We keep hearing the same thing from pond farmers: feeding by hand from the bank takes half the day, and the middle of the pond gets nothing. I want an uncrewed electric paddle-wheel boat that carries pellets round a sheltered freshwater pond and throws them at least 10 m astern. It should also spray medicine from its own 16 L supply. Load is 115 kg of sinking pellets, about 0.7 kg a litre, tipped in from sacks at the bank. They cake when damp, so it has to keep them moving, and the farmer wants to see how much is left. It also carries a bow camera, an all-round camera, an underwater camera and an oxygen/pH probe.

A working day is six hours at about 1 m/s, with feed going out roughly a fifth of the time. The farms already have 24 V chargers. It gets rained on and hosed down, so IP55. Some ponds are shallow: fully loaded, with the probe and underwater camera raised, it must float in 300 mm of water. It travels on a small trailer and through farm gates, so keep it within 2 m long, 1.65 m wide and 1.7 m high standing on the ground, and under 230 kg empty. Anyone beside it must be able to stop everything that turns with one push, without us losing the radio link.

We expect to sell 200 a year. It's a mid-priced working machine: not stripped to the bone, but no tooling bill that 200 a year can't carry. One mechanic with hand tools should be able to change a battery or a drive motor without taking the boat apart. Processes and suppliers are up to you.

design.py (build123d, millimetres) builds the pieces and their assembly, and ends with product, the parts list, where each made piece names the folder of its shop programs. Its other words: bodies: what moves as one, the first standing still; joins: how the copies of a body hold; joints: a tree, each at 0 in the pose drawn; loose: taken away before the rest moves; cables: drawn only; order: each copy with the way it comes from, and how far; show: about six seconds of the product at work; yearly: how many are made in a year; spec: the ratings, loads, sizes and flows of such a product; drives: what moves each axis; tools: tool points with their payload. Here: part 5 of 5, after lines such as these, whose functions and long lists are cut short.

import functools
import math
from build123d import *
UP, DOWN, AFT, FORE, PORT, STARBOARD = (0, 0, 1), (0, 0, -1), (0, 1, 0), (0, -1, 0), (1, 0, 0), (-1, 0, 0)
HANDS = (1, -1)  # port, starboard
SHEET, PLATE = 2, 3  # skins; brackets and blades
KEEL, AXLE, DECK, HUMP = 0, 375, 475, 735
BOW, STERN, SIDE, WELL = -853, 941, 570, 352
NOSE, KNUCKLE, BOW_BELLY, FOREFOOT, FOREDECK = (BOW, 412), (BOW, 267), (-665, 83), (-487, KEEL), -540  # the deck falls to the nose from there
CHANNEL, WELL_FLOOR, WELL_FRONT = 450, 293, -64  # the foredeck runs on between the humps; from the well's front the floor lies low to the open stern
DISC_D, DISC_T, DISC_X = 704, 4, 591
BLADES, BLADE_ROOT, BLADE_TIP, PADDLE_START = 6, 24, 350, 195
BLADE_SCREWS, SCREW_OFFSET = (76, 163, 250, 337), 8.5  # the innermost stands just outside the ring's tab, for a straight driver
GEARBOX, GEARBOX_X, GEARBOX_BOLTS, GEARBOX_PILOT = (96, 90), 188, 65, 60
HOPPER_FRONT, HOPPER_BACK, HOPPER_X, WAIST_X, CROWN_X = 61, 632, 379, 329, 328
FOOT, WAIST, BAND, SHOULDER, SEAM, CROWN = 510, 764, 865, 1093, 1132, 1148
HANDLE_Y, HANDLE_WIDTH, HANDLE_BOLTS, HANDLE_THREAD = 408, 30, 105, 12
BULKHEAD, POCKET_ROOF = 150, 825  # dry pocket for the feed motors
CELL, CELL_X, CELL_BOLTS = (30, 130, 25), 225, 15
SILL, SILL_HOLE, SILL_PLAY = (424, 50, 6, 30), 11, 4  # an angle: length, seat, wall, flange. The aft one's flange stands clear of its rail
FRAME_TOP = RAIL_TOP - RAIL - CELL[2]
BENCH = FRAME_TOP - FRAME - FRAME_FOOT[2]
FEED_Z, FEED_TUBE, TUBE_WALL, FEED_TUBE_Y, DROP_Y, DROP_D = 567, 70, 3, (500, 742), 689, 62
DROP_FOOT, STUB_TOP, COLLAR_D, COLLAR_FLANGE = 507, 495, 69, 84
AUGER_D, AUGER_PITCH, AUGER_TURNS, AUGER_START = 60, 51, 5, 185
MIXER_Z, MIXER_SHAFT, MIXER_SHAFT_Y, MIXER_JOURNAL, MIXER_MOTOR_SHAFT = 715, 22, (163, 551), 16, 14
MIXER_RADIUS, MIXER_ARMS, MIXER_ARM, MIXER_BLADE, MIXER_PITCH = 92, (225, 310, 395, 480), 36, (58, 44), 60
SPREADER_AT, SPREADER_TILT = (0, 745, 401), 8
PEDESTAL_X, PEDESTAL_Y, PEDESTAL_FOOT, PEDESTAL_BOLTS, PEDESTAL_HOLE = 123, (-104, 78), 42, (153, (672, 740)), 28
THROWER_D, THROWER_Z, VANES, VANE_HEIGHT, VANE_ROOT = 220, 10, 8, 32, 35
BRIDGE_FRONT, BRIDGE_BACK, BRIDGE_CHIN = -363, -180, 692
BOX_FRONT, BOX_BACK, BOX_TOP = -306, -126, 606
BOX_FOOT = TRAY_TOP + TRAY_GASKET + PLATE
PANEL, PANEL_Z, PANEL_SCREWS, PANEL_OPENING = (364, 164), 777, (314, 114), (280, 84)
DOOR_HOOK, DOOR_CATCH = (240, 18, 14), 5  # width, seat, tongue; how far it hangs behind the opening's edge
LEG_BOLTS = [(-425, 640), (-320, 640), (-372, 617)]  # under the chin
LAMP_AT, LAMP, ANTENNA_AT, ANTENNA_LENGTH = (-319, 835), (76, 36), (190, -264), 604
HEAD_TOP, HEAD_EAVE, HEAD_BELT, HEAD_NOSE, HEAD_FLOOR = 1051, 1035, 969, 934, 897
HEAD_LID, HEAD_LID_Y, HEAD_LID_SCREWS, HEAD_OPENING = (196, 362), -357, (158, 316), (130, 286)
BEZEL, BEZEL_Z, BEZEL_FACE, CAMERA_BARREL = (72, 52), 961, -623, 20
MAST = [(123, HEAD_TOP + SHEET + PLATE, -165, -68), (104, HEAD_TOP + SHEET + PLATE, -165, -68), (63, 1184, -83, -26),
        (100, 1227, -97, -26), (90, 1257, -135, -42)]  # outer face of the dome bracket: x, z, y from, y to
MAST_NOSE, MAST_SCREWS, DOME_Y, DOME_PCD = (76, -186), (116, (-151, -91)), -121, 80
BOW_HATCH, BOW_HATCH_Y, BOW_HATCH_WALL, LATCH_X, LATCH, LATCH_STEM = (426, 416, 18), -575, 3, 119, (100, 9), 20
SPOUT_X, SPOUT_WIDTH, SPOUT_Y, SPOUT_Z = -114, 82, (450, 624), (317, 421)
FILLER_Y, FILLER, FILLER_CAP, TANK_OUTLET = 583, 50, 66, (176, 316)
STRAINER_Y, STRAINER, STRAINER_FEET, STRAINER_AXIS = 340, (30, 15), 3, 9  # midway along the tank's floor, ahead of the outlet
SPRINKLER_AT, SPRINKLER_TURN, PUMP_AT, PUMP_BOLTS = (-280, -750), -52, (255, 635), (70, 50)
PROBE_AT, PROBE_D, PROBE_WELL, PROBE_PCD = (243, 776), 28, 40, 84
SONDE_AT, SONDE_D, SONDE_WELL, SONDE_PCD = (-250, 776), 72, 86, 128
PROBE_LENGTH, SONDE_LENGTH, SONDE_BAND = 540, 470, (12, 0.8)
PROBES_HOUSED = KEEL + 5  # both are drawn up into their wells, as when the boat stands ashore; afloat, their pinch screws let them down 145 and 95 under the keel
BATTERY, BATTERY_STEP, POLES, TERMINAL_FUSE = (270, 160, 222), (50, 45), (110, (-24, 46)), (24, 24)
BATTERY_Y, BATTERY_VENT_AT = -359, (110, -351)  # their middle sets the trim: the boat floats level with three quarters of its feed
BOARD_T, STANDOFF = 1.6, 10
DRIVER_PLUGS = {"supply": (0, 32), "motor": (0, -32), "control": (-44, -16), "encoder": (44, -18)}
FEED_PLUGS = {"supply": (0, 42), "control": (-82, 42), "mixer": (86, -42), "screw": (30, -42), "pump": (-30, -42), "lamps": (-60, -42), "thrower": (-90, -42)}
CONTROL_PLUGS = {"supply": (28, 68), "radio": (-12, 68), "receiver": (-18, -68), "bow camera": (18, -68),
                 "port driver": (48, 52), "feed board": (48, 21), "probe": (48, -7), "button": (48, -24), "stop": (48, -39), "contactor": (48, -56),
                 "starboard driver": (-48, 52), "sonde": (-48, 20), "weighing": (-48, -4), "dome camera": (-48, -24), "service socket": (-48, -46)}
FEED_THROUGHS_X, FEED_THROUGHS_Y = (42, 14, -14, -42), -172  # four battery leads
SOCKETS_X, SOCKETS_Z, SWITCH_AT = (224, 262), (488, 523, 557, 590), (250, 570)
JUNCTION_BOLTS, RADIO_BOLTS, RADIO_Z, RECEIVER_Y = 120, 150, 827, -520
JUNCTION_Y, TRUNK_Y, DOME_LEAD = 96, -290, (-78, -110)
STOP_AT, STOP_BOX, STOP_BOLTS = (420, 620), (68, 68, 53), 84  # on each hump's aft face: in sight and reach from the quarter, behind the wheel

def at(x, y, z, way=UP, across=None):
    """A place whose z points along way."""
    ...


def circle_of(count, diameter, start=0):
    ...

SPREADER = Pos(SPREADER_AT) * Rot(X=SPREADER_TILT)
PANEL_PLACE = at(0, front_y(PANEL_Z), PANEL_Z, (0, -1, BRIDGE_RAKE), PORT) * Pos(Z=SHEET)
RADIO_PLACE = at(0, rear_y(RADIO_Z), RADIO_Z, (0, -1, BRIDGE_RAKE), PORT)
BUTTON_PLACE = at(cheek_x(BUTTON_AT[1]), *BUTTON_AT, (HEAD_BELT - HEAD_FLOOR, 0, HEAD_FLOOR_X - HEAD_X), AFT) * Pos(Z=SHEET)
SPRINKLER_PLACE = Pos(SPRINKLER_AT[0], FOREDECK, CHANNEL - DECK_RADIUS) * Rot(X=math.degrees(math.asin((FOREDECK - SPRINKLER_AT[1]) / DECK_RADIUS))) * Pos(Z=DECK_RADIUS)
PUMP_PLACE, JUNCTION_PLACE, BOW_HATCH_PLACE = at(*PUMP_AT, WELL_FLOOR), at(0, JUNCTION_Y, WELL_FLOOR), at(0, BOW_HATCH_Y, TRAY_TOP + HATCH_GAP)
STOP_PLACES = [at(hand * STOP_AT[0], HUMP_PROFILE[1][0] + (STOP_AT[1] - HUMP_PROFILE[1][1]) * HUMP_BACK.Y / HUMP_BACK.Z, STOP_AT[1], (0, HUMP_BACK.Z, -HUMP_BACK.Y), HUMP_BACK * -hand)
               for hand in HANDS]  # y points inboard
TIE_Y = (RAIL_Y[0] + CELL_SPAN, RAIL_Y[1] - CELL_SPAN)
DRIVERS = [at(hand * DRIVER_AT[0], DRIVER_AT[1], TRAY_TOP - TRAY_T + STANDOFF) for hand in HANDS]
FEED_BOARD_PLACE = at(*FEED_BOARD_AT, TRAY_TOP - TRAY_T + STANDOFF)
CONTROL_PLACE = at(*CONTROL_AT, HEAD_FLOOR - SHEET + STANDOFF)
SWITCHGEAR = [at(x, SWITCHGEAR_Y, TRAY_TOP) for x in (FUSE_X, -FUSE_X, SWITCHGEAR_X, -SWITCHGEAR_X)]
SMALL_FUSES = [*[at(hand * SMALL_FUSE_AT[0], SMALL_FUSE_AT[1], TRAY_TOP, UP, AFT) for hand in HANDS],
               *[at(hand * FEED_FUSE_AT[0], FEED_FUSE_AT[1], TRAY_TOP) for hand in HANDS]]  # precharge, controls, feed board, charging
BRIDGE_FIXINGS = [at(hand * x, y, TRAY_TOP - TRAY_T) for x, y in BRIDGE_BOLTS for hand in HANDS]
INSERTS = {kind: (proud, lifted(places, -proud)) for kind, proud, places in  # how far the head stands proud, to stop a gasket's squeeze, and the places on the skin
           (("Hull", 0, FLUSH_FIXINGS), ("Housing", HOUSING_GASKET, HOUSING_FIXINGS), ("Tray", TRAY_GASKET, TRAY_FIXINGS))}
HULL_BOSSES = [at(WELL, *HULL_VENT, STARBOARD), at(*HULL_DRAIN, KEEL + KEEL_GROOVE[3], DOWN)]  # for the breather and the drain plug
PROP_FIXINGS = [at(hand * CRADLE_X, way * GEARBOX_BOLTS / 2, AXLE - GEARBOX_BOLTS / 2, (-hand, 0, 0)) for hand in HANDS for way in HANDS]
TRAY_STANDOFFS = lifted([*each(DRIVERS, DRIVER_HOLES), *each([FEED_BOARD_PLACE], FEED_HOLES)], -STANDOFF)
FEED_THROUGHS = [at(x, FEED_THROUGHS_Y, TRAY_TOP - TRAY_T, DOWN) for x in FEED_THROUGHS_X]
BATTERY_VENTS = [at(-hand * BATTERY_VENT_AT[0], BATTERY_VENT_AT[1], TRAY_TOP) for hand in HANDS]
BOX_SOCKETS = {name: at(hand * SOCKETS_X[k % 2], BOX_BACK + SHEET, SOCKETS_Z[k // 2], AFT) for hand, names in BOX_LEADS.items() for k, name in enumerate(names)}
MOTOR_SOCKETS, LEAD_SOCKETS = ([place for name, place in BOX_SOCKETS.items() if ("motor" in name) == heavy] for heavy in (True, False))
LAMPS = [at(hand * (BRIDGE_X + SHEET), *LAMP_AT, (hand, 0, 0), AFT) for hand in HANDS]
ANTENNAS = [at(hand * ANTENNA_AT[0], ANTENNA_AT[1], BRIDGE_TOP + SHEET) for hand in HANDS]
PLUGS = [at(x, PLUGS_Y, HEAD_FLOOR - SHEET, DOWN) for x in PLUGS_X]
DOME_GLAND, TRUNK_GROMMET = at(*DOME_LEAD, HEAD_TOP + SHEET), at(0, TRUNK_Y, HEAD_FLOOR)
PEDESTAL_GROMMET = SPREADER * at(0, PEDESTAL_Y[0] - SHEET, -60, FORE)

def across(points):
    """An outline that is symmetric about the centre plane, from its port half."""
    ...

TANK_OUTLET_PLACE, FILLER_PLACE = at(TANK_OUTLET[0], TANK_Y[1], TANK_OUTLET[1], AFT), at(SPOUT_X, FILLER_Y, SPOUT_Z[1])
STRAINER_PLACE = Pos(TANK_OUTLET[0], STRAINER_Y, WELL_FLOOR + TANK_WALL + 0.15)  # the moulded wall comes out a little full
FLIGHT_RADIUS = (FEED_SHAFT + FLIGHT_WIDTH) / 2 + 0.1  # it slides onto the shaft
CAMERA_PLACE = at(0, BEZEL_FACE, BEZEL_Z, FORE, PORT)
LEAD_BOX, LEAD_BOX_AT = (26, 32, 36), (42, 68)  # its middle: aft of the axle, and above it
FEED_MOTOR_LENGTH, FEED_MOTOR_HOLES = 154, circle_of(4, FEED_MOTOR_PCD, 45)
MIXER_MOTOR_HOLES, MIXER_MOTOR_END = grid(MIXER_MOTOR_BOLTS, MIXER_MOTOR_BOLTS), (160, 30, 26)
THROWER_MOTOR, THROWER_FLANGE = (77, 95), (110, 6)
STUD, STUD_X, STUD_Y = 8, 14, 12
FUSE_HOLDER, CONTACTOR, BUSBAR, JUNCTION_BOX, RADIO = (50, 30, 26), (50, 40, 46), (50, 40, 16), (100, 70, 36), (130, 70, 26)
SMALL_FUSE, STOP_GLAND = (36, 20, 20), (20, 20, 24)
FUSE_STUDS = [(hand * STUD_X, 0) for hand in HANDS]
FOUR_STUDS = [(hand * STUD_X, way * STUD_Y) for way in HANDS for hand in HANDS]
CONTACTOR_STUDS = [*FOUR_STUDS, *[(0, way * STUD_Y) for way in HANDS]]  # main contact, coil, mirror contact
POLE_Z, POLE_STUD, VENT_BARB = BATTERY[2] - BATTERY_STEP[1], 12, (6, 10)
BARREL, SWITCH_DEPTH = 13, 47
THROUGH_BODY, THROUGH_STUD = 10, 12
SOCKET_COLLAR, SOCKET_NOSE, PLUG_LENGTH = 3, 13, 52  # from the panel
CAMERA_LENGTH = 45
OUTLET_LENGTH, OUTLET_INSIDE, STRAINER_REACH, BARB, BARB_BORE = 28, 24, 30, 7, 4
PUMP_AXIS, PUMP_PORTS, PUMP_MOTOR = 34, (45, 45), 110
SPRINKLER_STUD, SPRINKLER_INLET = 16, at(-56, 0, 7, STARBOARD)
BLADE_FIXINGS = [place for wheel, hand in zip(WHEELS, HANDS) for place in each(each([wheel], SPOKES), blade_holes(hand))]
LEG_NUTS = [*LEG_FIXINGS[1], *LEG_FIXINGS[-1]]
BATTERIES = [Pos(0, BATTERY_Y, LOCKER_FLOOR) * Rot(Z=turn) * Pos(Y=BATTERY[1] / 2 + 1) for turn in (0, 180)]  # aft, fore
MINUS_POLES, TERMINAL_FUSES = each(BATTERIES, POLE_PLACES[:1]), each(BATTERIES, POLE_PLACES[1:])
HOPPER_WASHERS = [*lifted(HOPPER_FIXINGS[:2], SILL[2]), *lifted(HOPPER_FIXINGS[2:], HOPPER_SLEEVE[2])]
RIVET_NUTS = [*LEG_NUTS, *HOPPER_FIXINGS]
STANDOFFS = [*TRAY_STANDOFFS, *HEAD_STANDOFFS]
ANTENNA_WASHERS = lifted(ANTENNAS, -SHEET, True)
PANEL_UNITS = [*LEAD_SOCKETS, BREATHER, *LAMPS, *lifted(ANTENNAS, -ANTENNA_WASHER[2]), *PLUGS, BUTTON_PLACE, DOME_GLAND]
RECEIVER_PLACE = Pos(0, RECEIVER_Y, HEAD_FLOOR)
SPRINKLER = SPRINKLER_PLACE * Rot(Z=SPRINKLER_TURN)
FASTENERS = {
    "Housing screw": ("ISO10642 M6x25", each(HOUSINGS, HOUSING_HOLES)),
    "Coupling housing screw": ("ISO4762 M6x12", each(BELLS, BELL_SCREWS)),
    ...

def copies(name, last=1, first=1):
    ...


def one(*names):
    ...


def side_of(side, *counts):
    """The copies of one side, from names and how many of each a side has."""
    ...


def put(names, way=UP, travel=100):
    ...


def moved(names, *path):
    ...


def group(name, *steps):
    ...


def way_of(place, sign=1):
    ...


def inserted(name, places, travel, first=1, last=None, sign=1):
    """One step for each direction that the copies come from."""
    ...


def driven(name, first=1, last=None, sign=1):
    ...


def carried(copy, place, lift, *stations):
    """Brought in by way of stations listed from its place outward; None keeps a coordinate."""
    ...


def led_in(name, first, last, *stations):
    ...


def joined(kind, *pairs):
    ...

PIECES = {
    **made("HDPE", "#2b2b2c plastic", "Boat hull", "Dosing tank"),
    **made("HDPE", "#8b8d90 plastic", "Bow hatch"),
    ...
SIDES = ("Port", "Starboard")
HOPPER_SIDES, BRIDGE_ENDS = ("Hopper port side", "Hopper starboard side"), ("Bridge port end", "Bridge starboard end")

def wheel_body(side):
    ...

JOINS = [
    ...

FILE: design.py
    # These are clinched: the sheet flows into a knurled undercut, which is not drawn
    *joined("press", *[(nut, "Spreader floor") for nut in copies("Thrower motor nut", 4)], *[(stud, "Bridge back") for stud in copies("Radio stud", 2)],
            *[(nut, ("Head roof", "Bridge front", "Hopper rim", "Box back")[k // 4]) for k, nut in enumerate(copies("Cover nut", 16))],
            *[(nut, sheet) for name, count, sheet in (("Bracket nut", 4, "Head roof"), ("Mixer motor nut", 4, "Hopper bulkhead"), ("Latch nut", 2, "Latch bar"),
                                                       ("Latch bar nut", 2, "Power tray"), ("Tray spacer", len(BRIDGE_FIXINGS), "Power tray")) for nut in copies(name, count)],
            *zip(copies("Ring nut", 2 * BLADES), [blade for side in SIDES for blade in copies(side + " blade", BLADES)]),
            *[(post, "Power tray" if k < len(TRAY_STANDOFFS) else "Head tray") for k, post in enumerate(copies("Standoff", len(STANDOFFS)))]),
    *joined("snap", *zip(copies("Circlip", 2), copies("Inner bearing housing", 2)), *zip(copies("Shaft circlip", 2), copies("Wheel shaft", 2)),
            ("Tank outlet", "Dosing tank"), ("Filler cap", "Dosing tank"), *[(plug, "Hopper front") for plug in copies("Access plug", 4)]),
    *joined("rests", ("Suction strainer", "Dosing tank")),
    *joined("weld", *[(boss, "Boat hull") for boss in copies("Hull boss", 2)]),  # by spinning
    # All other welds are TIG.
    *joined("weld", *[(foot, f"Frame bearer-{k // 2 + 1}") for k, foot in enumerate(copies("Frame foot", 4))],
            *[(tie, bearer) for tie in copies("Frame tie", 2) for bearer in copies("Frame bearer", 2)], *[(arm, f"Frame tie-{k // 2 + 1}") for k, arm in enumerate(copies("Frame arm", 4))],
            *[(side, wall) for side in HOPPER_SIDES for wall in ("Hopper front", "Hopper back", "Hopper rim", "Hopper bulkhead", "Hopper liner")],
            ("Hopper bulkhead", "Hopper front"), ("Hopper liner", "Hopper bulkhead"), ("Hopper liner", "Hopper back"), ("Hopper rim", "Hopper front"), ("Hopper rim", "Hopper back"),
            ("Hopper sill-1", "Hopper bulkhead"), ("Hopper sill-2", "Hopper back"), ("Mixer boss", "Hopper back"), ("Feed tube", "Hopper back"), ("Drop tube", "Feed tube"),
            *[(flight, "Feed shaft") for flight in copies("Screw section", 2)], *[(paddle, "Mixer shaft") for paddle in copies("Mixer paddle", len(MIXER_ARMS))],
            ("Spreader wall", "Spreader floor"), ("Spreader wall", "Spreader top"), ("Inlet stub", "Spreader top"), ("Inlet collar", "Inlet stub"),
            *[(part, "Thrower disc") for part in ("Thrower hub", *copies("Thrower vane", VANES))],
            *[(end, wall) for end in BRIDGE_ENDS for wall in ("Bridge front", "Bridge back", "Box front", "Box back", "Box foot", "Head tray")],
            ("Door hook", "Box door"), ("Box front", "Bridge front"), ("Box back", "Bridge back"), ("Box front", "Box foot"), ("Box back", "Box foot"),
            ("Head tray", "Bridge front"), ("Head tray", "Bridge back"), ("Head back", "Head tray"), ("Head roof", "Head tray"), ("Head roof", "Head back")),

    *joined("glue", ("Lid seal", "Hopper rim"), ("Neck fairing", "Head tray"), ("Camera bezel", "Head roof"), ("Bow camera", "Camera bezel"), ("Satellite receiver", "Head tray"),
            *[(strike, "Hopper lid") for strike in copies("Lid strike", 4)], *[(pad, "Power tray") for pad in copies("Thermal pad", 2)],
            *[(pad, "Battery strap") for pad in copies("Battery pad", 2)], ("Locker gasket", "Power tray"), ("Hatch gasket", "Power tray"),
            ("Tray gasket", "Box foot"), ("Door gasket", "Box back"), *zip(copies("Shaft tube", 2), copies("Bearing housing", 2))),
    # Each antenna comes from its maker in one piece, with the cap bonded on
    *joined("glue", *zip(copies("Antenna cap", 2), copies("Antenna rod", 2))),
]


def drive_steps(side):
    """Bearings, shaft and the shaft's half of the coupling, through one sponson."""
    out, inward, k = (HANDS[side], 0, 0), (-HANDS[side], 0, 0), side + 1
    outer, inner = 2 * side + 1, 2 * side + 2

    def bearing(number, way):
        return put([f"Wheel bearing inner ring-{number}", f"Wheel bearing outer ring-{number}"], way, 115)

    name = SIDES[side] + " tunnel"
    return [group(name, put([f"Bearing housing-{k}"]), put([f"Housing gasket-{outer}"], inward, 60), put([f"Shaft tube-{k}"], inward, 30)), put(["@" + name], out, 220),
            put([f"Housing gasket-{inner}"], inward, 20), put([f"Inner bearing housing-{k}"], inward, 70),
            *inserted("Housing screw", FASTENERS["Housing screw"][1], 60, 8 * side + 1, 8 * side + 8),
            put([f"Wheel shaft-{k}"], out, 330), bearing(inner, inward), put([f"Shaft circlip-{k}"], inward, 105), put([f"Circlip-{k}"], inward, 105), put([f"Lip seal-{inner}"], inward, 100),
            bearing(outer, out), put([f"Lip seal-{outer}"], out, 100),
            put(side_of(side, ("Parallel key", 2)), FORE, 10), put([f"Coupling hub-{outer}"], inward, 35), *driven("Coupling set screw", outer, outer),
            put([f"Coupling spider-{k}"], inward, 20)]


def gearmotor_steps(side):
    name, out = SIDES[side] + " gearmotor", (HANDS[side], 0, 0)
    return [group(name, put(one(name, name + " output")), put([f"Coupling hub-{2 * side + 2}"], out, 35), *driven("Coupling set screw", 2 * side + 2, 2 * side + 2),
                  put([f"Coupling housing-{side + 1}"], out, 80), *driven("Gearbox screw", 4 * side + 1, 4 * side + 4)),
            moved(["@" + name], Vector(out) * -20, (0, 0, 440)), *driven("Coupling housing screw", 3 * side + 1, 3 * side + 3),
            moved([f"Motor cradle-{side + 1}"], Vector(out) * -20, (0, 0, 460)), *inserted("Prop washer", PROP_FIXINGS, 10, 2 * side + 1, 2 * side + 2),
            *driven("Prop screw", 2 * side + 1, 2 * side + 2), *driven("Cradle screw", 2 * side + 1, 2 * side + 2)]


def wheel_steps(side):
    name, out, screws = SIDES[side] + " wheel", (HANDS[side], 0, 0), BLADES * len(BLADE_SCREWS)

    def all_of(fastener, count):
        return driven(fastener, side * count + 1, (side + 1) * count)

    blades = [group(f"{blade} with nut", put([blade]), *driven("Ring nut", k, k)) for k, blade in enumerate(copies(SIDES[side] + " blade", BLADES), side * BLADES + 1)]
    return [*blades,
            group(name, put([f"Wheel hub-{side + 1}"]), put([f"Wheel disc-{side + 1}"], out, 50), *all_of("Hub screw", BLADES),
                  *[put(["@" + blade["group"]], out, 50) for blade in blades], *inserted("Blade screw", BLADE_FIXINGS, 170, side * screws + 1, (side + 1) * screws),
                  *all_of("Blade nut", screws), put([f"Centre ring-{side + 1}"], out, 110), *all_of("Ring screw", BLADES)),
            put(["@" + name], out, 60), put([f"Hub cap-{side + 1}"], out, 120), *all_of("Cap screw", 1)]


LEAN, FACING = way_of(SPREADER), way_of(PANEL_PLACE)
BRIDGE_DOOR = [(0, -350, PANEL_Z), (None, BRIDGE_FRONT - 200, None)]
HEAD_DOOR = [(0, HEAD_LID_Y, HEAD_BELT), (None, None, HEAD_TOP + 50)]
BOX_BOTTOM = [(None, BOX_BACK - 80, None), (0, None, None), (None, None, BOX_FOOT - 60)]
BEHIND_BOX = [(0, 20, 0), (0, 0, 270), (800, 0, 0)]
RADIO_RISE = (PANEL_PLACE.inverse() * RADIO_PLACE).position.Y
BOX_NUTS = len(LEAD_SOCKETS) + 1  # with the breather's
STRAINER_MIDDLE = STRAINER_Y + (STRAINER_REACH - STRAINER[0] / 2) / 2  # with its barb
ORDER = [
    put(one("Boat hull")),
    *[step for kind, (_, places) in INSERTS.items() for step in inserted(f"{kind} insert", places, 420 if kind == "Hull" else 30)],
    *inserted("Hull boss", HULL_BOSSES, 50), put(["Breather-2"], STARBOARD, 15), put(one("Drain plug"), DOWN, 50),
    *drive_steps(0), *drive_steps(1), *gearmotor_steps(0), *gearmotor_steps(1),
    # The strainer's hose is drawn out through the outlet's hole and clipped to the inner barb before the outlet is pushed in
    group("Tank", put(one("Dosing tank")),
          moved(one("Suction strainer"), (0, 0, 40), (SPOUT_X - TANK_OUTLET[0], 0, 0), (0, FILLER_Y - STRAINER_MIDDLE, 0), (0, 0, 120)),
          put(one("Tank outlet"), AFT, 30), put(one("Filler cap"), UP, 12)),
    put(["@Tank"], UP, 520), put(one("Tank strap"), UP, 520),
    put(copies("Battery", 2), UP, 420), put(copies("Terminal fuse", 2), UP, 20), put(copies("Terminal nut", 4), UP, 80), put(copies("Terminal boot", 4), UP, 80),
    group("Strap", put(one("Battery strap")), put(copies("Battery pad", 2), DOWN, 10)), put(["@Strap"], UP, 420), put(one("Battery stop"), UP, 420),
    put(one("Dosing pump"), UP, 220), put(one("Weighing amplifier"), UP, 520), put([*copies("Stop button", 2), *copies("Stop button contacts", 2)], way_of(STOP_PLACES[0]), 20), *driven("Deck screw"),
    put(one("Sprinkler"), way_of(SPRINKLER_PLACE), 20),
    group("Frame", put(copies("Frame foot", 4)), put(copies("Frame bearer", 2)), put(copies("Frame tie", 2)), put(copies("Frame arm", 4)),
          put(copies("Check rivet nut", 4), UP, 25), put(copies("Load cell", 4)), put(copies("Bearer screw", 8), DOWN, 65)),
    put(["@Frame"], UP, 520), *driven("Foot bolt"),
    *[group(f"Rail {k + 1}", put([f"Hopper rail-{k + 1}"]), *inserted("Rivet nut", RIVET_NUTS, 20, len(LEG_NUTS) + 2 * k + 1, len(LEG_NUTS) + 2 * k + 2),
            put(side_of(k, ("Check screw", 2)), UP, 75), put(side_of(k, ("Check nut", 2)), DOWN, 45), put(side_of(k, ("Check lock nut", 2)), DOWN, 25)) for k in (0, 1)],
    put(["@Rail 1"], UP, 300), put(["@Rail 2"], UP, 300), put(copies("Rail screw", 8), UP, 55),
    group("Sonde", put(one("Underwater camera")), put(one("Sonde socket"), UP, 190), put(one("Sonde clamp"), UP, 160), *driven("Probe set screw", 2)), put(["@Sonde"], UP, 400),
    put(one("Probe socket"), UP, 200), *driven("Socket screw"), put(one("Water probe"), UP, 480), *driven("Probe set screw", 1, 1),
    group("Thrower", put(one("Thrower hub")), put(one("Thrower disc"), way_of(SPREADER, -1), 10), put(copies("Thrower vane", VANES), LEAN, 40)),
    group("Spreader", put(one("Spreader floor")), *driven("Thrower motor nut"), put(one("Spreader wall"), LEAN), put(one("Spreader top"), LEAN), put(one("Inlet stub")),
          put(one("Inlet collar"), UP, 10), put(one("Spreader pedestal"), way_of(SPREADER, -1)), put(one("Pedestal grommet"), way_of(PEDESTAL_GROMMET), 6),
          put(one("Thrower motor", "Thrower motor shaft"), way_of(SPREADER, -1), 160), *driven("Thrower motor screw"),
          moved(["@Thrower"], Vector(LEAN) * 29, Plane(SPREADER).y_dir * 260), put(one("Thrower set screw"), Plane(SPREADER).y_dir, 150)),
    put(["@Spreader"], UP, 200), *driven("Pedestal bolt"),
    group("Feed screw", put(one("Feed shaft")), put(["Screw section-1"], AFT, 560), put(["Screw section-2"], AFT, 310)),
    group("Mixer", put(one("Mixer shaft")), *[put([paddle], AFT, 340) for paddle in copies("Mixer paddle", len(MIXER_ARMS))]),
    group("End cap", put(one("End cap")), put(one("Feed bearing inner ring", "Feed bearing outer ring"), FORE, 15)),
    group("Rim", put(one("Hopper rim")), *driven("Cover nut", 9, 12)),
    group("Bulkhead", put(one("Hopper bulkhead")), *driven("Mixer motor nut")),
    *[group(name, put(one(name, name + " output")), put(one(pin), UP, 25)) for name, pin in (("Feed gearmotor", "Feed pin"), ("Mixer gearmotor", "Mixer pin"))],
    group("Hopper", put(one("Hopper back")), put(one("Mixer boss"), FORE, 40), put(one("Feed tube"), AFT, 60), put(one("Drop tube"), DOWN, 50),
          put(one("Hopper liner"), FORE, 100), put(["@Bulkhead"], FORE), put(copies("Hopper sill", 2), DOWN, 20),
          put(one("Hopper port side"), PORT), put(one("Hopper starboard side"), STARBOARD), put(one("Hopper front"), FORE), put(["@Rim"]),
          put(one("Lid seal"), UP, 20), put(one("Mixer bush"), FORE, 15),
          moved(["@Mixer"], (0, -12, 0), (0, 0, 200), (0, 50, 0), (0, 0, 400)),
          moved(["@Mixer gearmotor"], (0, -33, 0), (0, 0, -280)), put(copies("Mixer motor screw", 4), FORE, 100), put(copies("Access plug", 4), FORE, 8),
          put(["@Feed gearmotor"], FORE, 125), *driven("Feed motor screw"), put(["@Feed screw"], AFT, 600), put(["@End cap"], AFT, 20), *driven("End cap screw"),
          put(one("Hopper screen"), UP, 30), put(copies("Lid magnet", 4), UP, 25)),
    moved(["@Hopper"], (0, -SILL_PLAY / 2, 0), (0, 0, 260)), put(copies("Hopper sleeve", 2), AFT, 16),
    *inserted("Hopper washer", HOPPER_WASHERS, 5), *driven("Hopper bolt"), *driven("Sleeve bolt"),
    put(one("Drive cover"), UP, 720), *driven("Cover screw"),
    group("Tray", put(one("Power tray")), *driven("Standoff", 1, len(TRAY_STANDOFFS), -1), *driven("Tray spacer", sign=-1), *driven("Latch bar nut"),
          put(copies("Battery stud", 4), DOWN, 30), put(copies("Battery vent", 2), UP, 30), put(copies("Thermal pad", 2), UP, 15),
          put([*copies("Driver board", 2), *one("Feed board")], UP, 20), *driven("Board screw", 1, len(TRAY_STANDOFFS)),
          put([*copies("Fuse holder", 2), *one("Contactor", "Busbar", "Charge fuse", "Control fuse", "Feed fuse", "Precharge fuse")], UP, 20), *driven("Switchgear screw"),
          put(one("Locker gasket"), DOWN, 30), put(one("Hatch gasket"), UP, 10)),
    put(["@Tray"], UP, 300), *driven("Tray screw"),
    *[group(SIDES[side] + " leg", put(one(SIDES[side] + " leg")),
            *inserted("Rivet nut", RIVET_NUTS, 20, len(LEG_BOLTS) * side + 1, len(LEG_BOLTS) * (side + 1))) for side in (0, 1)],
    group("Dome", put(one("Dome bracket")), put(one("Dome camera base", "Dome camera shell", "Dome camera ring"), UP, 20), *driven("Dome screw")),
    # Nuts, studs and standoffs are clinched into each sheet before it is welded
    group("Roof", put(one("Head roof")), *driven("Cover nut", 1, 4), put(copies("Bracket nut", 4), DOWN, 10)),
    group("Head floor", put(one("Head tray")), *driven("Standoff", len(TRAY_STANDOFFS) + 1, sign=-1)),
    group("Radio wall", put(one("Bridge back")), *driven("Radio stud", sign=-1)),
    group("Door frame", put(one("Box back")), *driven("Cover nut", 13)),
    group("Bridge", put(one("Bridge front")), *driven("Cover nut", 5, 8), put(one("Box front"), AFT), put(one("Bridge port end"), PORT), put(one("Bridge starboard end"), STARBOARD),
          put(["@Radio wall"], AFT), put(["@Door frame"], AFT), put(one("Box foot"), DOWN), put(["@Head floor"]), put(one("Head back"), AFT), put(["@Roof"]),
          put(one("Neck fairing"), FORE), put(["@Port leg"], PORT, 20), put(["@Starboard leg"], STARBOARD, 20), *driven("Leg screw"),
          put([*copies("Motor socket", 2), *copies("Lead socket", len(LEAD_SOCKETS))], AFT, 15),
          put(["Breather-1"], AFT, 15), *inserted("Side lamp", LAMPS, 15), put(one("Charge socket", "Service socket"), DOWN, 15),
          put(one("Power button"), way_of(BUTTON_PLACE), 15), put(one("Dome gland"), UP, 10),
          *[put(side_of(side, ("Antenna foot", 1), ("Antenna rod", 1), ("Antenna cap", 1)), UP, 15) for side in (0, 1)],
          *[carried(f"Antenna washer-{k}", place, 15, (None, None, BAND), (150 * hand, -310, None), (None, None, PANEL_Z), *BRIDGE_DOOR)
            for k, place, hand in zip((1, 2), ANTENNA_WASHERS, HANDS)],
          *led_in("Motor socket nut", 1, 2, *BOX_BOTTOM), *led_in("Panel nut", 1, BOX_NUTS, *BOX_BOTTOM),
          *led_in("Panel nut", BOX_NUTS + 1, BOX_NUTS + 4, *BRIDGE_DOOR), *led_in("Panel nut", BOX_NUTS + 5, len(PANEL_UNITS), *HEAD_DOOR),
          put(one("Isolator knob"), AFT, 15), moved(one("Isolator contacts"), (0, -15, 0), (0, 0, -140)),
          moved(one("Radio modem"), Vector(FACING) * 15, Plane(PANEL_PLACE).y_dir * -RADIO_RISE, Vector(FACING) * 170), *led_in("Radio nut", 1, 2, (None, -300, None), *BRIDGE_DOOR),
          put(one("Camera bezel"), FORE, 20), *led_in("Bezel screw", 1, 2, *HEAD_DOOR), put(one("Bow camera"), FORE, 50),
          put(one("Trunk grommet"), UP, 6), moved(one("Satellite receiver"), (0, 0, 30), (0, 100, 0), (0, 0, 140)),
          put(one("Control board"), UP, 160), *driven("Board screw", len(TRAY_STANDOFFS) + 1),
          put(["@Dome"], UP, 20), *driven("Bracket screw"),
          put(one("Tray gasket"), DOWN, 30), put(one("Door gasket"), AFT, 10)),
    put(["@Bridge"], UP, 300), put(copies("Bridge bolt", len(BRIDGE_FIXINGS)), UP, 620),
    # The sockets' inner leads are plugged onto the boards through the door; every outside unit plugs in from behind
    moved([*copies("Motor plug", 2), *copies("Lead plug", len(LEAD_SOCKETS))], (0, 60, 0), (0, 0, 700)),
    group("Door", put(one("Box door")), put(one("Door hook"), FORE, 20)), moved(["@Door"], (0, 0, DOOR_CATCH + 1), *BEHIND_BOX), moved(copies("Panel wing screw", 8, 5), *BEHIND_BOX),
    group("Latch bar", put(one("Latch bar")), *driven("Latch nut")), moved(["@Latch bar"], (0, 0, 40), (0, -350, 0)), *driven("Latch bar screw"),
    moved(one("Bow hatch"), (0, 0, 10), (0, -450, 0)), put(copies("Hatch latch", 2), UP, 60),
    put(one("Head gasket"), UP, 10), put(one("Head lid"), UP, 10), put(one("Panel gasket"), FACING, 10), put(one("Service panel"), FACING, 10),
    put(copies("Lid wing screw", 4), UP, 16), put(copies("Panel wing screw", 4), FACING, 16),
    *wheel_steps(0), *wheel_steps(1),
    group("Lid", put(one("Hopper lid")), put(one("Lid handle"), UP, 20), *driven("Handle screw"), put(copies("Lid strike", 4), DOWN, 20)), put(["@Lid"], UP, 30),
]


def cable(d, finish, *corners):
    """A run through corners, each rounded to a little over three diameters."""
    points = [Vector(corner) for corner in corners]
    ways = [(b - a).normalized() for a, b in zip(points, points[1:])]
    through = [(points[0], ways[0])]
    for point, before, after in zip(points[1:], ways, ways[1:]):
        reach = max(3.3 * d * math.tan(math.radians(before.get_angle(after) / 2)), d)
        through += [(point - before * reach, before), (point + after * reach, after)]
    through.append((points[-1], ways[-1]))
    return {"d": d, "finish": finish, "through": [["hull", [round(v, 1) for v in point], [round(v, 3) for v in way]] for point, way in through]}


def rising(place, spot, base, z):
    """From a plug or stud straight up to a height."""
    x, y, foot = (place * Pos(*spot, base)).position
    return [(x, y, foot), (x, y, z)]


def plug(board, plugs, name, z):
    return rising(board, plugs[name], BOARD_T, z)


def stud(unit, number, z):
    size, studs = [*[(FUSE_HOLDER, FUSE_STUDS)] * 2, (CONTACTOR, CONTACTOR_STUDS), (BUSBAR, FOUR_STUDS), *[(SMALL_FUSE, FUSE_STUDS)] * 4][unit]
    return rising([*SWITCHGEAR, *SMALL_FUSES][unit], studs[number], size[2] + STUD, z)


def switch_pole(dx, dz, y):
    x, z = dx - SWITCH_AT[0], SWITCH_AT[1] + dz
    return [(x, BOX_BACK + SHEET - SWITCH_DEPTH, z), (x, y, z)]


def inside(name, clear=40):
    """To the back of a socket of the power box."""
    return tail(BOX_SOCKETS[name], BARREL, clear)


def outside(name, clear=35):
    """From the plug in that socket."""
    return [tuple((BOX_SOCKETS[name] * Pos(Z=PLUG_LENGTH + z)).position) for z in (0, clear)]


def above_tray(number, z):
    """Up from a battery's stud in the tray."""
    return rising(FEED_THROUGHS[number], (0, 0), -BARREL - THROUGH_STUD, z)


def battery_lead(terminal, height, number, z):
    """From a terminal to its stud under the tray, by a bight that lets the battery slide forward to the hatch."""
    return [*rising(terminal, (0, 0), height, z), (FEED_THROUGHS_X[number], BOW_HATCH_Y + 60, z), *rising(FEED_THROUGHS[number], (0, 0), THROUGH_BODY + THROUGH_STUD, z)[::-1]]


def pole(board, plugs, hand, z):
    """Down to the plus or minus pin of a board's supply plug."""
    return rising(board, (plugs["supply"][0] - hand * 3.6, plugs["supply"][1]), BOARD_T, z)[::-1]


def trunk(name, lane):
    """From a plug of the control board down through the head's floor."""
    x, y, _ = (Pos(0, TRUNK_Y) * circle_of(8, 27)[lane]).position
    z = HEAD_BELT - 14 + 6 * lane
    return [*plug(CONTROL_PLACE, CONTROL_PLUGS, name, z), (x, y, z), (x, y, PANEL_Z - 20)]


def riser(angle, top, foot=PANEL_Z - 20):
    """Down the outside of the trunk."""
    x, y, _ = (TRUNK_GROMMET * Rot(Z=angle) * Pos(20.5, 0)).position
    return [(x, y, top), (x, y, foot)]


def in_head(name, *corners):
    return [*plug(CONTROL_PLACE, CONTROL_PLUGS, name, HEAD_BELT + 40), *corners]


def tail(place, length, clear):
    """Towards the back of a panel unit."""
    return [tuple((place * Pos(Z=-z)).position) for z in (length + clear, length)]


RED, LEAD, SIGNAL, HOSE = "red rubber", "black rubber", "grey rubber", "black plastic"
CONTACTOR_UNIT, BUSBAR_UNIT, PRECHARGE_UNIT, CONTROL_UNIT, FEED_UNIT, CHARGE_UNIT = range(2, 8)
NECK_Y, MOTOR_X = -258, GEARBOX_X - (GEARBOX[1] - LEAD_BOX[2]) / 2
MOTOR_Y, MOTOR_Z, PUMP_PORT = LEAD_BOX_AT[0] + 6, AXLE + LEAD_BOX_AT[1], (PUMP_AT[1] + PUMP_PORTS[1], WELL_FLOOR + PUMP_AXIS)
WALL_LANE, FRAME_LANE, HOSE_X, HOSE_Z = WELL - 13, FRAME_TOP + 12, 5.5 - WELL, CHANNEL + 11  # beside the bearers; over the ties; outside the starboard leg
FUSE_TOP, JUNCTION_Z = TERMINAL_FUSE[1] + STUD, WELL_FLOOR + JUNCTION_BOX[2] / 2
STOP_LEAD = (STOP_PLACES[1] * Pos(0, STOP_BOX[1] / 2 + STOP_GLAND[1], STOP_GLAND[2])).position - Vector(0, 3.2, 0)  # it shares the starboard gland with the link
LINK_Y, LINK_Z = STOP_LEAD.Y + 6.4, FRAME_LANE + 36  # the link between the stop buttons passes close under the hopper
POWER_BOARDS = [(DRIVERS[0], DRIVER_PLUGS), (DRIVERS[1], DRIVER_PLUGS), (FEED_BOARD_PLACE, FEED_PLUGS)]

# Rails. Battery, 24 V, 120 A: two batteries in parallel, each with a 60 A fuse on its terminal and 10 mm2 leads. The charge socket feeds them through a 15 A fuse,
#   which hangs on the isolator's battery pole by 150 mm of 10 mm2. The socket's cable plug, for the farm's charger, is packed loose with each boat:
#   it is neither drawn nor among the pieces, and has to be ordered with the socket.
#   Controls, 24 V, 5 A fuse behind the isolator: the control board (2 A fuse), and from it the stop loop.
#   Drive, 24 V, 102 A at its peak: behind the isolator and the contactor (150 A each); 40 A fuses to the drivers and 30 A to the feed board, 6 mm2.
#   12 V, 2 A and 5 V, 1 A: converters on the control board, for the bow and dome cameras, the receiver, the encoders and the logic.
# Stop. It has two buttons in series, linked by a lead from box to box; the port gland's spare hole is plugged.
#   It has two channels. One contact of each button lies in the lead of the contactor's coil and of the precharge. The other clears a latch on the control
#   board, which opens the coil's return and, without the processor, takes the enable from every driver. The power button and the processor clear it too.
# Start. The control board charges the drive rail's 7000 uF through 33 ohms and a 2 A fuse (0.75 A, 1.5 s) and reads that rail, so the contactor closes on
#   about 2 V and 100 A. The start pulse reaches the latch through the contactor's mirror contact: with a welded contactor the drivers stay off.
# Loads. Wheel motors, 21 A, chopped at 42: a driver board each, 2 x 4 mm2; their Hall encoders and thermal switches: the same board, 6 x 0.25 mm2.
#   Feed board: screw motor 3 A, chopped at 7, with its encoder, and mixer 5 A, chopped at 10, on reversing bridges; thrower 8 A, pump 2 A and lamps 0.2 A
#   on a MOSFET each. Each has its cable and its own fuse: 5, 7.5, 15, 3 and 1 A.
#   Control board: both drivers and the feed board by round multicore; weighing amplifier and probe by RS-485; three cameras; receiver; radio; button; socket.
#   The drivers brake the wheels by shorting their motors, and no axis has to hold a load: there are no brakes and no fans.
# Plugs. Each lead from outside ends in a coded plug on the power box's back; the thrower and the mixer take three pins a pole, the screw two.
# Endurance. Six hours is a feeding day at a mean of 12 A: 60 r/min (7 A), feeding for a fifth of the time (3.5 A), controls (1.5 A). At full power it is 1.5 h.
# Two-core and multicore cables are drawn as one run, without their board plugs, ring lugs, ties and hose clips
CABLES = [
    *[cable(7, RED, *battery_lead(terminal, FUSE_TOP, number, z)) for terminal, number, z in zip(TERMINAL_FUSES, (0, 3), (375, 355))],
    *[cable(7, LEAD, *battery_lead(terminal, POLE_STUD, number, z)) for terminal, number, z in zip(MINUS_POLES, (1, 2), (395, 335))],
    *[cable(8, HOSE, *rising(battery, (-BATTERY_VENT_AT[0], 0), BATTERY[2] + VENT_BARB[1], 325), *rising(vent, (0, 0), -BARREL - VENT_BARB[1], 395)[::-1])
      for battery, vent in zip(BATTERIES, BATTERY_VENTS)],
    cable(7, RED, *above_tray(0, 593), (-150, -235, 593), *switch_pole(12, 8, -235)[::-1]),
    cable(7, RED, *above_tray(3, 562), (-170, -222, 562), *switch_pole(12, -8, -222)[::-1]),
    *[cable(7, LEAD, *above_tray(k + 1, z), *stud(BUSBAR_UNIT, 1 - k, z)[::-1]) for k, z in enumerate((541, 519))],
    cable(9, RED, *switch_pole(-12, 8, -255), (0, -255, 578), *stud(CONTACTOR_UNIT, 1, 578)[::-1]),
    *[cable(5, RED, *stud(CONTACTOR_UNIT, 0, z), *stud(unit, number, z)[::-1]) for unit, number, z in ((0, 1, 539), (1, 0, 553), (FEED_UNIT, 1, 533))],
    *[cable(5, RED, *stud(unit, number, z), *pole(board, plugs, 1, z)) for (board, plugs), (unit, number, z) in zip(POWER_BOARDS, ((0, 0, 517), (1, 1, 517), (FEED_UNIT, 0, 523)))],
    *[cable(5, LEAD, *stud(BUSBAR_UNIT, k, z), *pole(board, plugs, -1, z)) for (board, plugs), k, z in zip(POWER_BOARDS, (2, 3, 2), (535, 531, 509))],
    cable(3.6, RED, *tail(PLUGS[0] * Pos(X=3), BARREL, 60)[::-1], *riser(22.5, HEAD_BELT), (-100, NECK_Y, 625), *stud(CHARGE_UNIT, 0, 555)[::-1]),
    cable(7, RED, *switch_pole(12, 0, -200), *stud(CHARGE_UNIT, 1, 535)[::-1]),
    cable(5, RED, *stud(CONTACTOR_UNIT, 0, 545), *stud(PRECHARGE_UNIT, 0, 545)[::-1]),
    cable(3.6, LEAD, *tail(PLUGS[0] * Pos(X=-3), BARREL, 70)[::-1], *riser(-22.5, HEAD_BELT + 10), (10, NECK_Y - 10, 597), *stud(BUSBAR_UNIT, 3, 585)[::-1]),
    cable(5, RED, *switch_pole(-12, -8, -205), (-190, -232, 545), *stud(CONTROL_UNIT, 0, 523)[::-1]),
    cable(5, LEAD, *in_head("stop", *riser(112.5, HEAD_BELT + 40)), (-100, NECK_Y + 10, 600), (-SOCKETS_X[0], -225, 523), *inside("stop")[1:]),
    cable(5, LEAD, *outside("stop"), (-WALL_LANE - 4, 30, 495), *[(-WALL_LANE - 4, y, FRAME_LANE + 8) for y in (118, STOP_LEAD.Y)], (-WALL_LANE - 4, STOP_LEAD.Y, STOP_LEAD.Z), tuple(STOP_LEAD)),
    cable(5, LEAD, *across([(STOP_LEAD.X, LINK_Y, STOP_LEAD.Z), (-WALL_LANE - 4, LINK_Y, STOP_LEAD.Z), (-WALL_LANE - 4, LINK_Y, LINK_Z)])),
    *[cable(2.5, finish, *in_head("contactor", *riser(angle, HEAD_BELT + 40)), (x, NECK_Y + 10, 590), *stud(unit, number, 570)[::-1])
      for finish, angle, x, unit, number in ((RED, 67.5, 70, CONTACTOR_UNIT, 2), (LEAD, 157.5, 50, CONTACTOR_UNIT, 3), (SIGNAL, 45, 64, CONTACTOR_UNIT, 4),
                                             (SIGNAL, 90, 57, CONTACTOR_UNIT, 5), (RED, 292.5, 90, PRECHARGE_UNIT, 1))],
    cable(2.5, RED, *trunk("supply", 1), (0, NECK_Y, 645), *stud(CONTROL_UNIT, 1, 605)[::-1]),
    cable(2.5, LEAD, *trunk("supply", 1)[:2], (0, TRUNK_Y, HEAD_BELT - 8), (0, TRUNK_Y, PANEL_Z - 20), (-20, NECK_Y + 20, 585), *stud(BUSBAR_UNIT, 3, 545)[::-1]),
    *[cable(5, SIGNAL, *trunk(name, lane), *plug(board, plugs, "control", 575)[::-1]) for name, lane, (board, plugs) in zip(("port driver", "starboard driver"), (0, 4), POWER_BOARDS)],
    cable(5, SIGNAL, *trunk("feed board", 7), (-30, NECK_Y, 595), *plug(FEED_BOARD_PLACE, FEED_PLUGS, "control", 545)[::-1]),
    *[run for board, hand, side in zip(DRIVERS, HANDS, ("port", "starboard")) for run in (
        cable(9, LEAD, *plug(board, DRIVER_PLUGS, "motor", 535), (hand * SOCKETS_X[0], -222, 535), *inside(side + " motor", 42)),
        cable(9, LEAD, *outside(side + " motor", 70), *[(hand * x, MOTOR_Y, MOTOR_Z - 7) for x in (SOCKETS_X[0], MOTOR_X)]),
        cable(4.5, SIGNAL, *plug(board, DRIVER_PLUGS, "encoder", 511), (hand * SOCKETS_X[1], -205, 511), *inside(side + " encoder", 30)),
        cable(4.5, SIGNAL, *outside(side + " encoder", 85), *[(hand * x, MOTOR_Y + 2, MOTOR_Z + 9) for x in (SOCKETS_X[1], MOTOR_X)]))],
    cable(7, LEAD, *plug(FEED_BOARD_PLACE, FEED_PLUGS, "screw", 555), (190, -240, 550), *inside("screw", 55)),
    cable(7, LEAD, *outside("screw", 60), (232, 30, 497), (232, 84, 497), (60, 84, 497), (60, -45, 515), (0, -45, FEED_Z), (0, BULKHEAD - PLATE - FEED_MOTOR_LENGTH, FEED_Z)),
    cable(7, LEAD, *plug(FEED_BOARD_PLACE, FEED_PLUGS, "mixer", 569), (250, -260, 555), *inside("mixer", 55)),
    cable(7, LEAD, *outside("mixer", 60), (262, 30, 495), (250, 121, 495), (250, 121, MIXER_Z - MIXER_MOTOR_END[1]), (MIXER_MOTOR_END[0], 121, MIXER_Z - MIXER_MOTOR_END[1])),
    cable(7, LEAD, *plug(FEED_BOARD_PLACE, FEED_PLUGS, "thrower", 581), (170, -250, 581), *inside("thrower", 60)),
    cable(7, LEAD, *outside("thrower", 55), (210, 40, 481), (210, 122, 473), (0, 130, FRAME_LANE), (0, 552, FRAME_LANE), (0, 554, 312),
          *[tuple((PEDESTAL_GROMMET * Pos(Z=z)).position) for z in (52, PEDESTAL_Y[0] - SHEET + THROWER_MOTOR[0] / 2)]),
    cable(6, LEAD, *plug(FEED_BOARD_PLACE, FEED_PLUGS, "pump", 593), (240, -245, 593), *inside("pump", 55)),
    cable(6, LEAD, *outside("pump"), (280, 40, 495), *[(275, y, FRAME_LANE + 8) for y in (118, 540)], *rising(PUMP_PLACE, (0, -50), PUMP_AXIS + 25, 415)[::-1]),
    *[cable(3, LEAD, *plug(FEED_BOARD_PLACE, FEED_PLUGS, "lamps", 675), (hand * 150, LAMP_AT[0], 755), *tail(lamp, BARREL, 30)) for lamp, hand in zip(LAMPS, HANDS)],
    cable(6, LEAD, *trunk("probe", 6), (200, NECK_Y, 625), *inside("probe", 105)),
    cable(6, LEAD, *outside("probe"), (WALL_LANE, 30, 495), (WALL_LANE, 70, 435), *[(WALL_LANE, y, BENCH + 18) for y in (110, 560)], (PROBE_AT[0], 670, 425), (PROBE_AT[0], 715, 520), (PROBE_AT[0], PROBE_AT[1] - PROBE_D / 2, 520)),
    cable(5, LEAD, *trunk("sonde", 5), (-150, NECK_Y - 18, 625), (-278, NECK_Y - 18, 545), *inside("sonde", 65)),
    cable(5, LEAD, *outside("sonde"), (-320, 40, 485), (-320, 520, 485), (-290, 590, 523), (-266, 690, 555), (*SONDE_AT, 515), (*SONDE_AT, PROBES_HOUSED + SONDE_LENGTH)),
    cable(5, SIGNAL, *trunk("weighing", 3), (160, NECK_Y + 12, 620), *inside("weighing", 90)),
    cable(5, SIGNAL, *outside("weighing"), (243, 20, 545), (230, JUNCTION_Y - 20, 415), (225, JUNCTION_Y, JUNCTION_Z), (JUNCTION_BOX[0] / 2, JUNCTION_Y, JUNCTION_Z)),
    *[cable(4, SIGNAL, (hand * (CELL_X - CELL[0] / 2), y, FRAME_LANE), (hand * x, y, FRAME_LANE), (hand * x, JUNCTION_Y, FRAME_LANE), (hand * x, JUNCTION_Y, WELL_FLOOR + JUNCTION_BOX[2]))
      for hand in HANDS for x, y in zip((40, 26), TIE_Y)],
    cable(5, SIGNAL, *trunk("radio", 2)[:3], (0, TRUNK_Y + 13.5, 860), tuple((RADIO_PLACE * Pos(Z=RADIO[2])).position)),
    *[cable(4, LEAD, *[tuple((RADIO_PLACE * Pos(hand * x, 22, 16)).position) for x in (RADIO[0] / 2, 130)], *tail(antenna, BARREL, 40)) for antenna, hand in zip(ANTENNAS, HANDS)],
    cable(3, LEAD, *rising(RECEIVER_PLACE, (-14, 0), 18, HEAD_EAVE - 14), *riser(202.5, HEAD_EAVE - 14, BAND), *tail(ANTENNAS[1] * Pos(X=4), BARREL, 49)),
    cable(4, SIGNAL, *in_head("receiver", (0, RECEIVER_Y, HEAD_BELT + 40), (0, RECEIVER_Y, HEAD_FLOOR + 18))),
    cable(4, LEAD, *plug(CONTROL_PLACE, CONTROL_PLUGS, "bow camera", BEZEL_Z), *tail(CAMERA_PLACE, CAMERA_LENGTH, 25)),
    cable(4, LEAD, *in_head("dome camera", (*DOME_LEAD, HEAD_BELT + 40), (*DOME_LEAD, HEAD_TOP + 34), (-52, -56, MAST[2][1]), (0, DOME_Y, MAST[3][1]), (0, DOME_Y, MAST[-1][1]))),
    cable(3, SIGNAL, *in_head("button", *tail(BUTTON_PLACE, BARREL, 40))),
    cable(4, SIGNAL, *in_head("service socket", *tail(PLUGS[1], BARREL, 75))),

    cable(9.5, HOSE, *tail(STRAINER_PLACE * at(0, 0, STRAINER_AXIS, FORE), STRAINER_REACH, 60)[::-1], *tail(TANK_OUTLET_PLACE, OUTLET_INSIDE, 30)),
    cable(9.5, HOSE, *tail(TANK_OUTLET_PLACE * Rot(X=180), OUTLET_LENGTH, 33)[::-1], (TANK_OUTLET[0], *PUMP_PORT), (PUMP_AT[0] - PUMP_PORTS[0], *PUMP_PORT)),
    cable(9.5, HOSE, (PUMP_AT[0] + PUMP_PORTS[0], *PUMP_PORT), (WALL_LANE, *PUMP_PORT), (WALL_LANE, 620, HOSE_Z), (WALL_LANE, 106, HOSE_Z),
          (HOSE_X, 106, HOSE_Z), (HOSE_X, FOREDECK - 60, HOSE_Z), *tail(SPRINKLER * SPRINKLER_INLET * Rot(X=180), 0, 24)),
]

product = {
    "name": "Paddle-wheel feeding boat",
    "yearly": 200,
    "pieces": PIECES,
    "bodies": {
        "hull": one("Boat hull"),
        "port wheel": wheel_body(0),
        "starboard wheel": wheel_body(1),
        "feed screw": [*one("Feed shaft", "Feed gearmotor output", "Feed pin", "Feed bearing inner ring"), *copies("Screw section", 2)],
        "mixer": [*one("Mixer shaft", "Mixer gearmotor output", "Mixer pin"), *copies("Mixer paddle", len(MIXER_ARMS))],
        "thrower": [*one("Thrower hub", "Thrower disc", "Thrower motor shaft", "Thrower set screw"), *copies("Thrower vane", VANES)],
        "lid": [*one("Hopper lid", "Lid handle"), *copies("Handle screw", 2), *copies("Lid strike", 4)],
    },
    "joins": JOINS,
    "joints": [
        *[{"name": name, "type": "hinge", "on": "hull", "moves": name, "at": list(point), "axis": list(axis)} for name, point, axis in [
            ("port wheel", (DISC_X, 0, AXLE), PORT), ("starboard wheel", (-DISC_X, 0, AXLE), PORT), ("feed screw", (0, BULKHEAD, FEED_Z), AFT),
            ("mixer", (0, BULKHEAD, MIXER_Z), AFT), ("thrower", SPREADER_AT, LEAN)]],
        {"name": "lid", "type": "slide", "on": "hull", "moves": "lid", "at": [0, HANDLE_Y, CROWN], "axis": list(UP), "range": [0, 150], "loose": True},
    ],
    "drives": [
        *[{"joint": side.lower() + " wheel", "by": one(side + " gearmotor", side + " gearmotor output"), "rated": 26, "peak": 52, "speed": 720} for side in SIDES],
        {"joint": "feed screw", "by": one("Feed gearmotor", "Feed gearmotor output"), "rated": 5, "peak": 12, "speed": 360},
        {"joint": "mixer", "by": one("Mixer gearmotor", "Mixer gearmotor output"), "rated": 18, "peak": 36, "speed": 150},
        {"joint": "thrower", "by": one("Thrower motor", "Thrower motor shaft"), "rated": 0.6, "peak": 1.5, "speed": 10800},
    ],
    "tools": [{"on": "Hopper liner-1", "at": [0, (BULKHEAD + HOPPER_BACK) / 2, BAND], "payload_kg": 115}],
    "cables": CABLES,
    "order": ORDER,
    "show": [
        {"move": {"lid": 150}, "seconds": 0.8},
        {"move": {"lid": 0}, "seconds": 0.8},
        {"light": True, "move": {"port wheel": 360, "starboard wheel": 360, "mixer": 120, "thrower": 1440}, "seconds": 1.2, "steady": True},
        {"move": {"port wheel": 1080, "starboard wheel": 1080, "mixer": 400, "feed screw": -720, "thrower": 5040}, "seconds": 2.4, "steady": True},
        {"move": {"port wheel": 1440, "starboard wheel": 720, "mixer": 540, "feed screw": -1080, "thrower": 6840}, "seconds": 1.2, "steady": True},
    ],
    "spec": {"size": [1794, 1495, None], "grams": 200000, "volts": 24, "ip": 55, "run_hours": 6,
             "flows": [{"of": "feed pellets", "bar": 0, "in": [0, AUGER_START + 7.5 * AUGER_PITCH, FEED_Z + FLIGHT_RADIUS], "out": [0, DROP_Y, STUB_TOP - 10], "bore": 10}]},
}
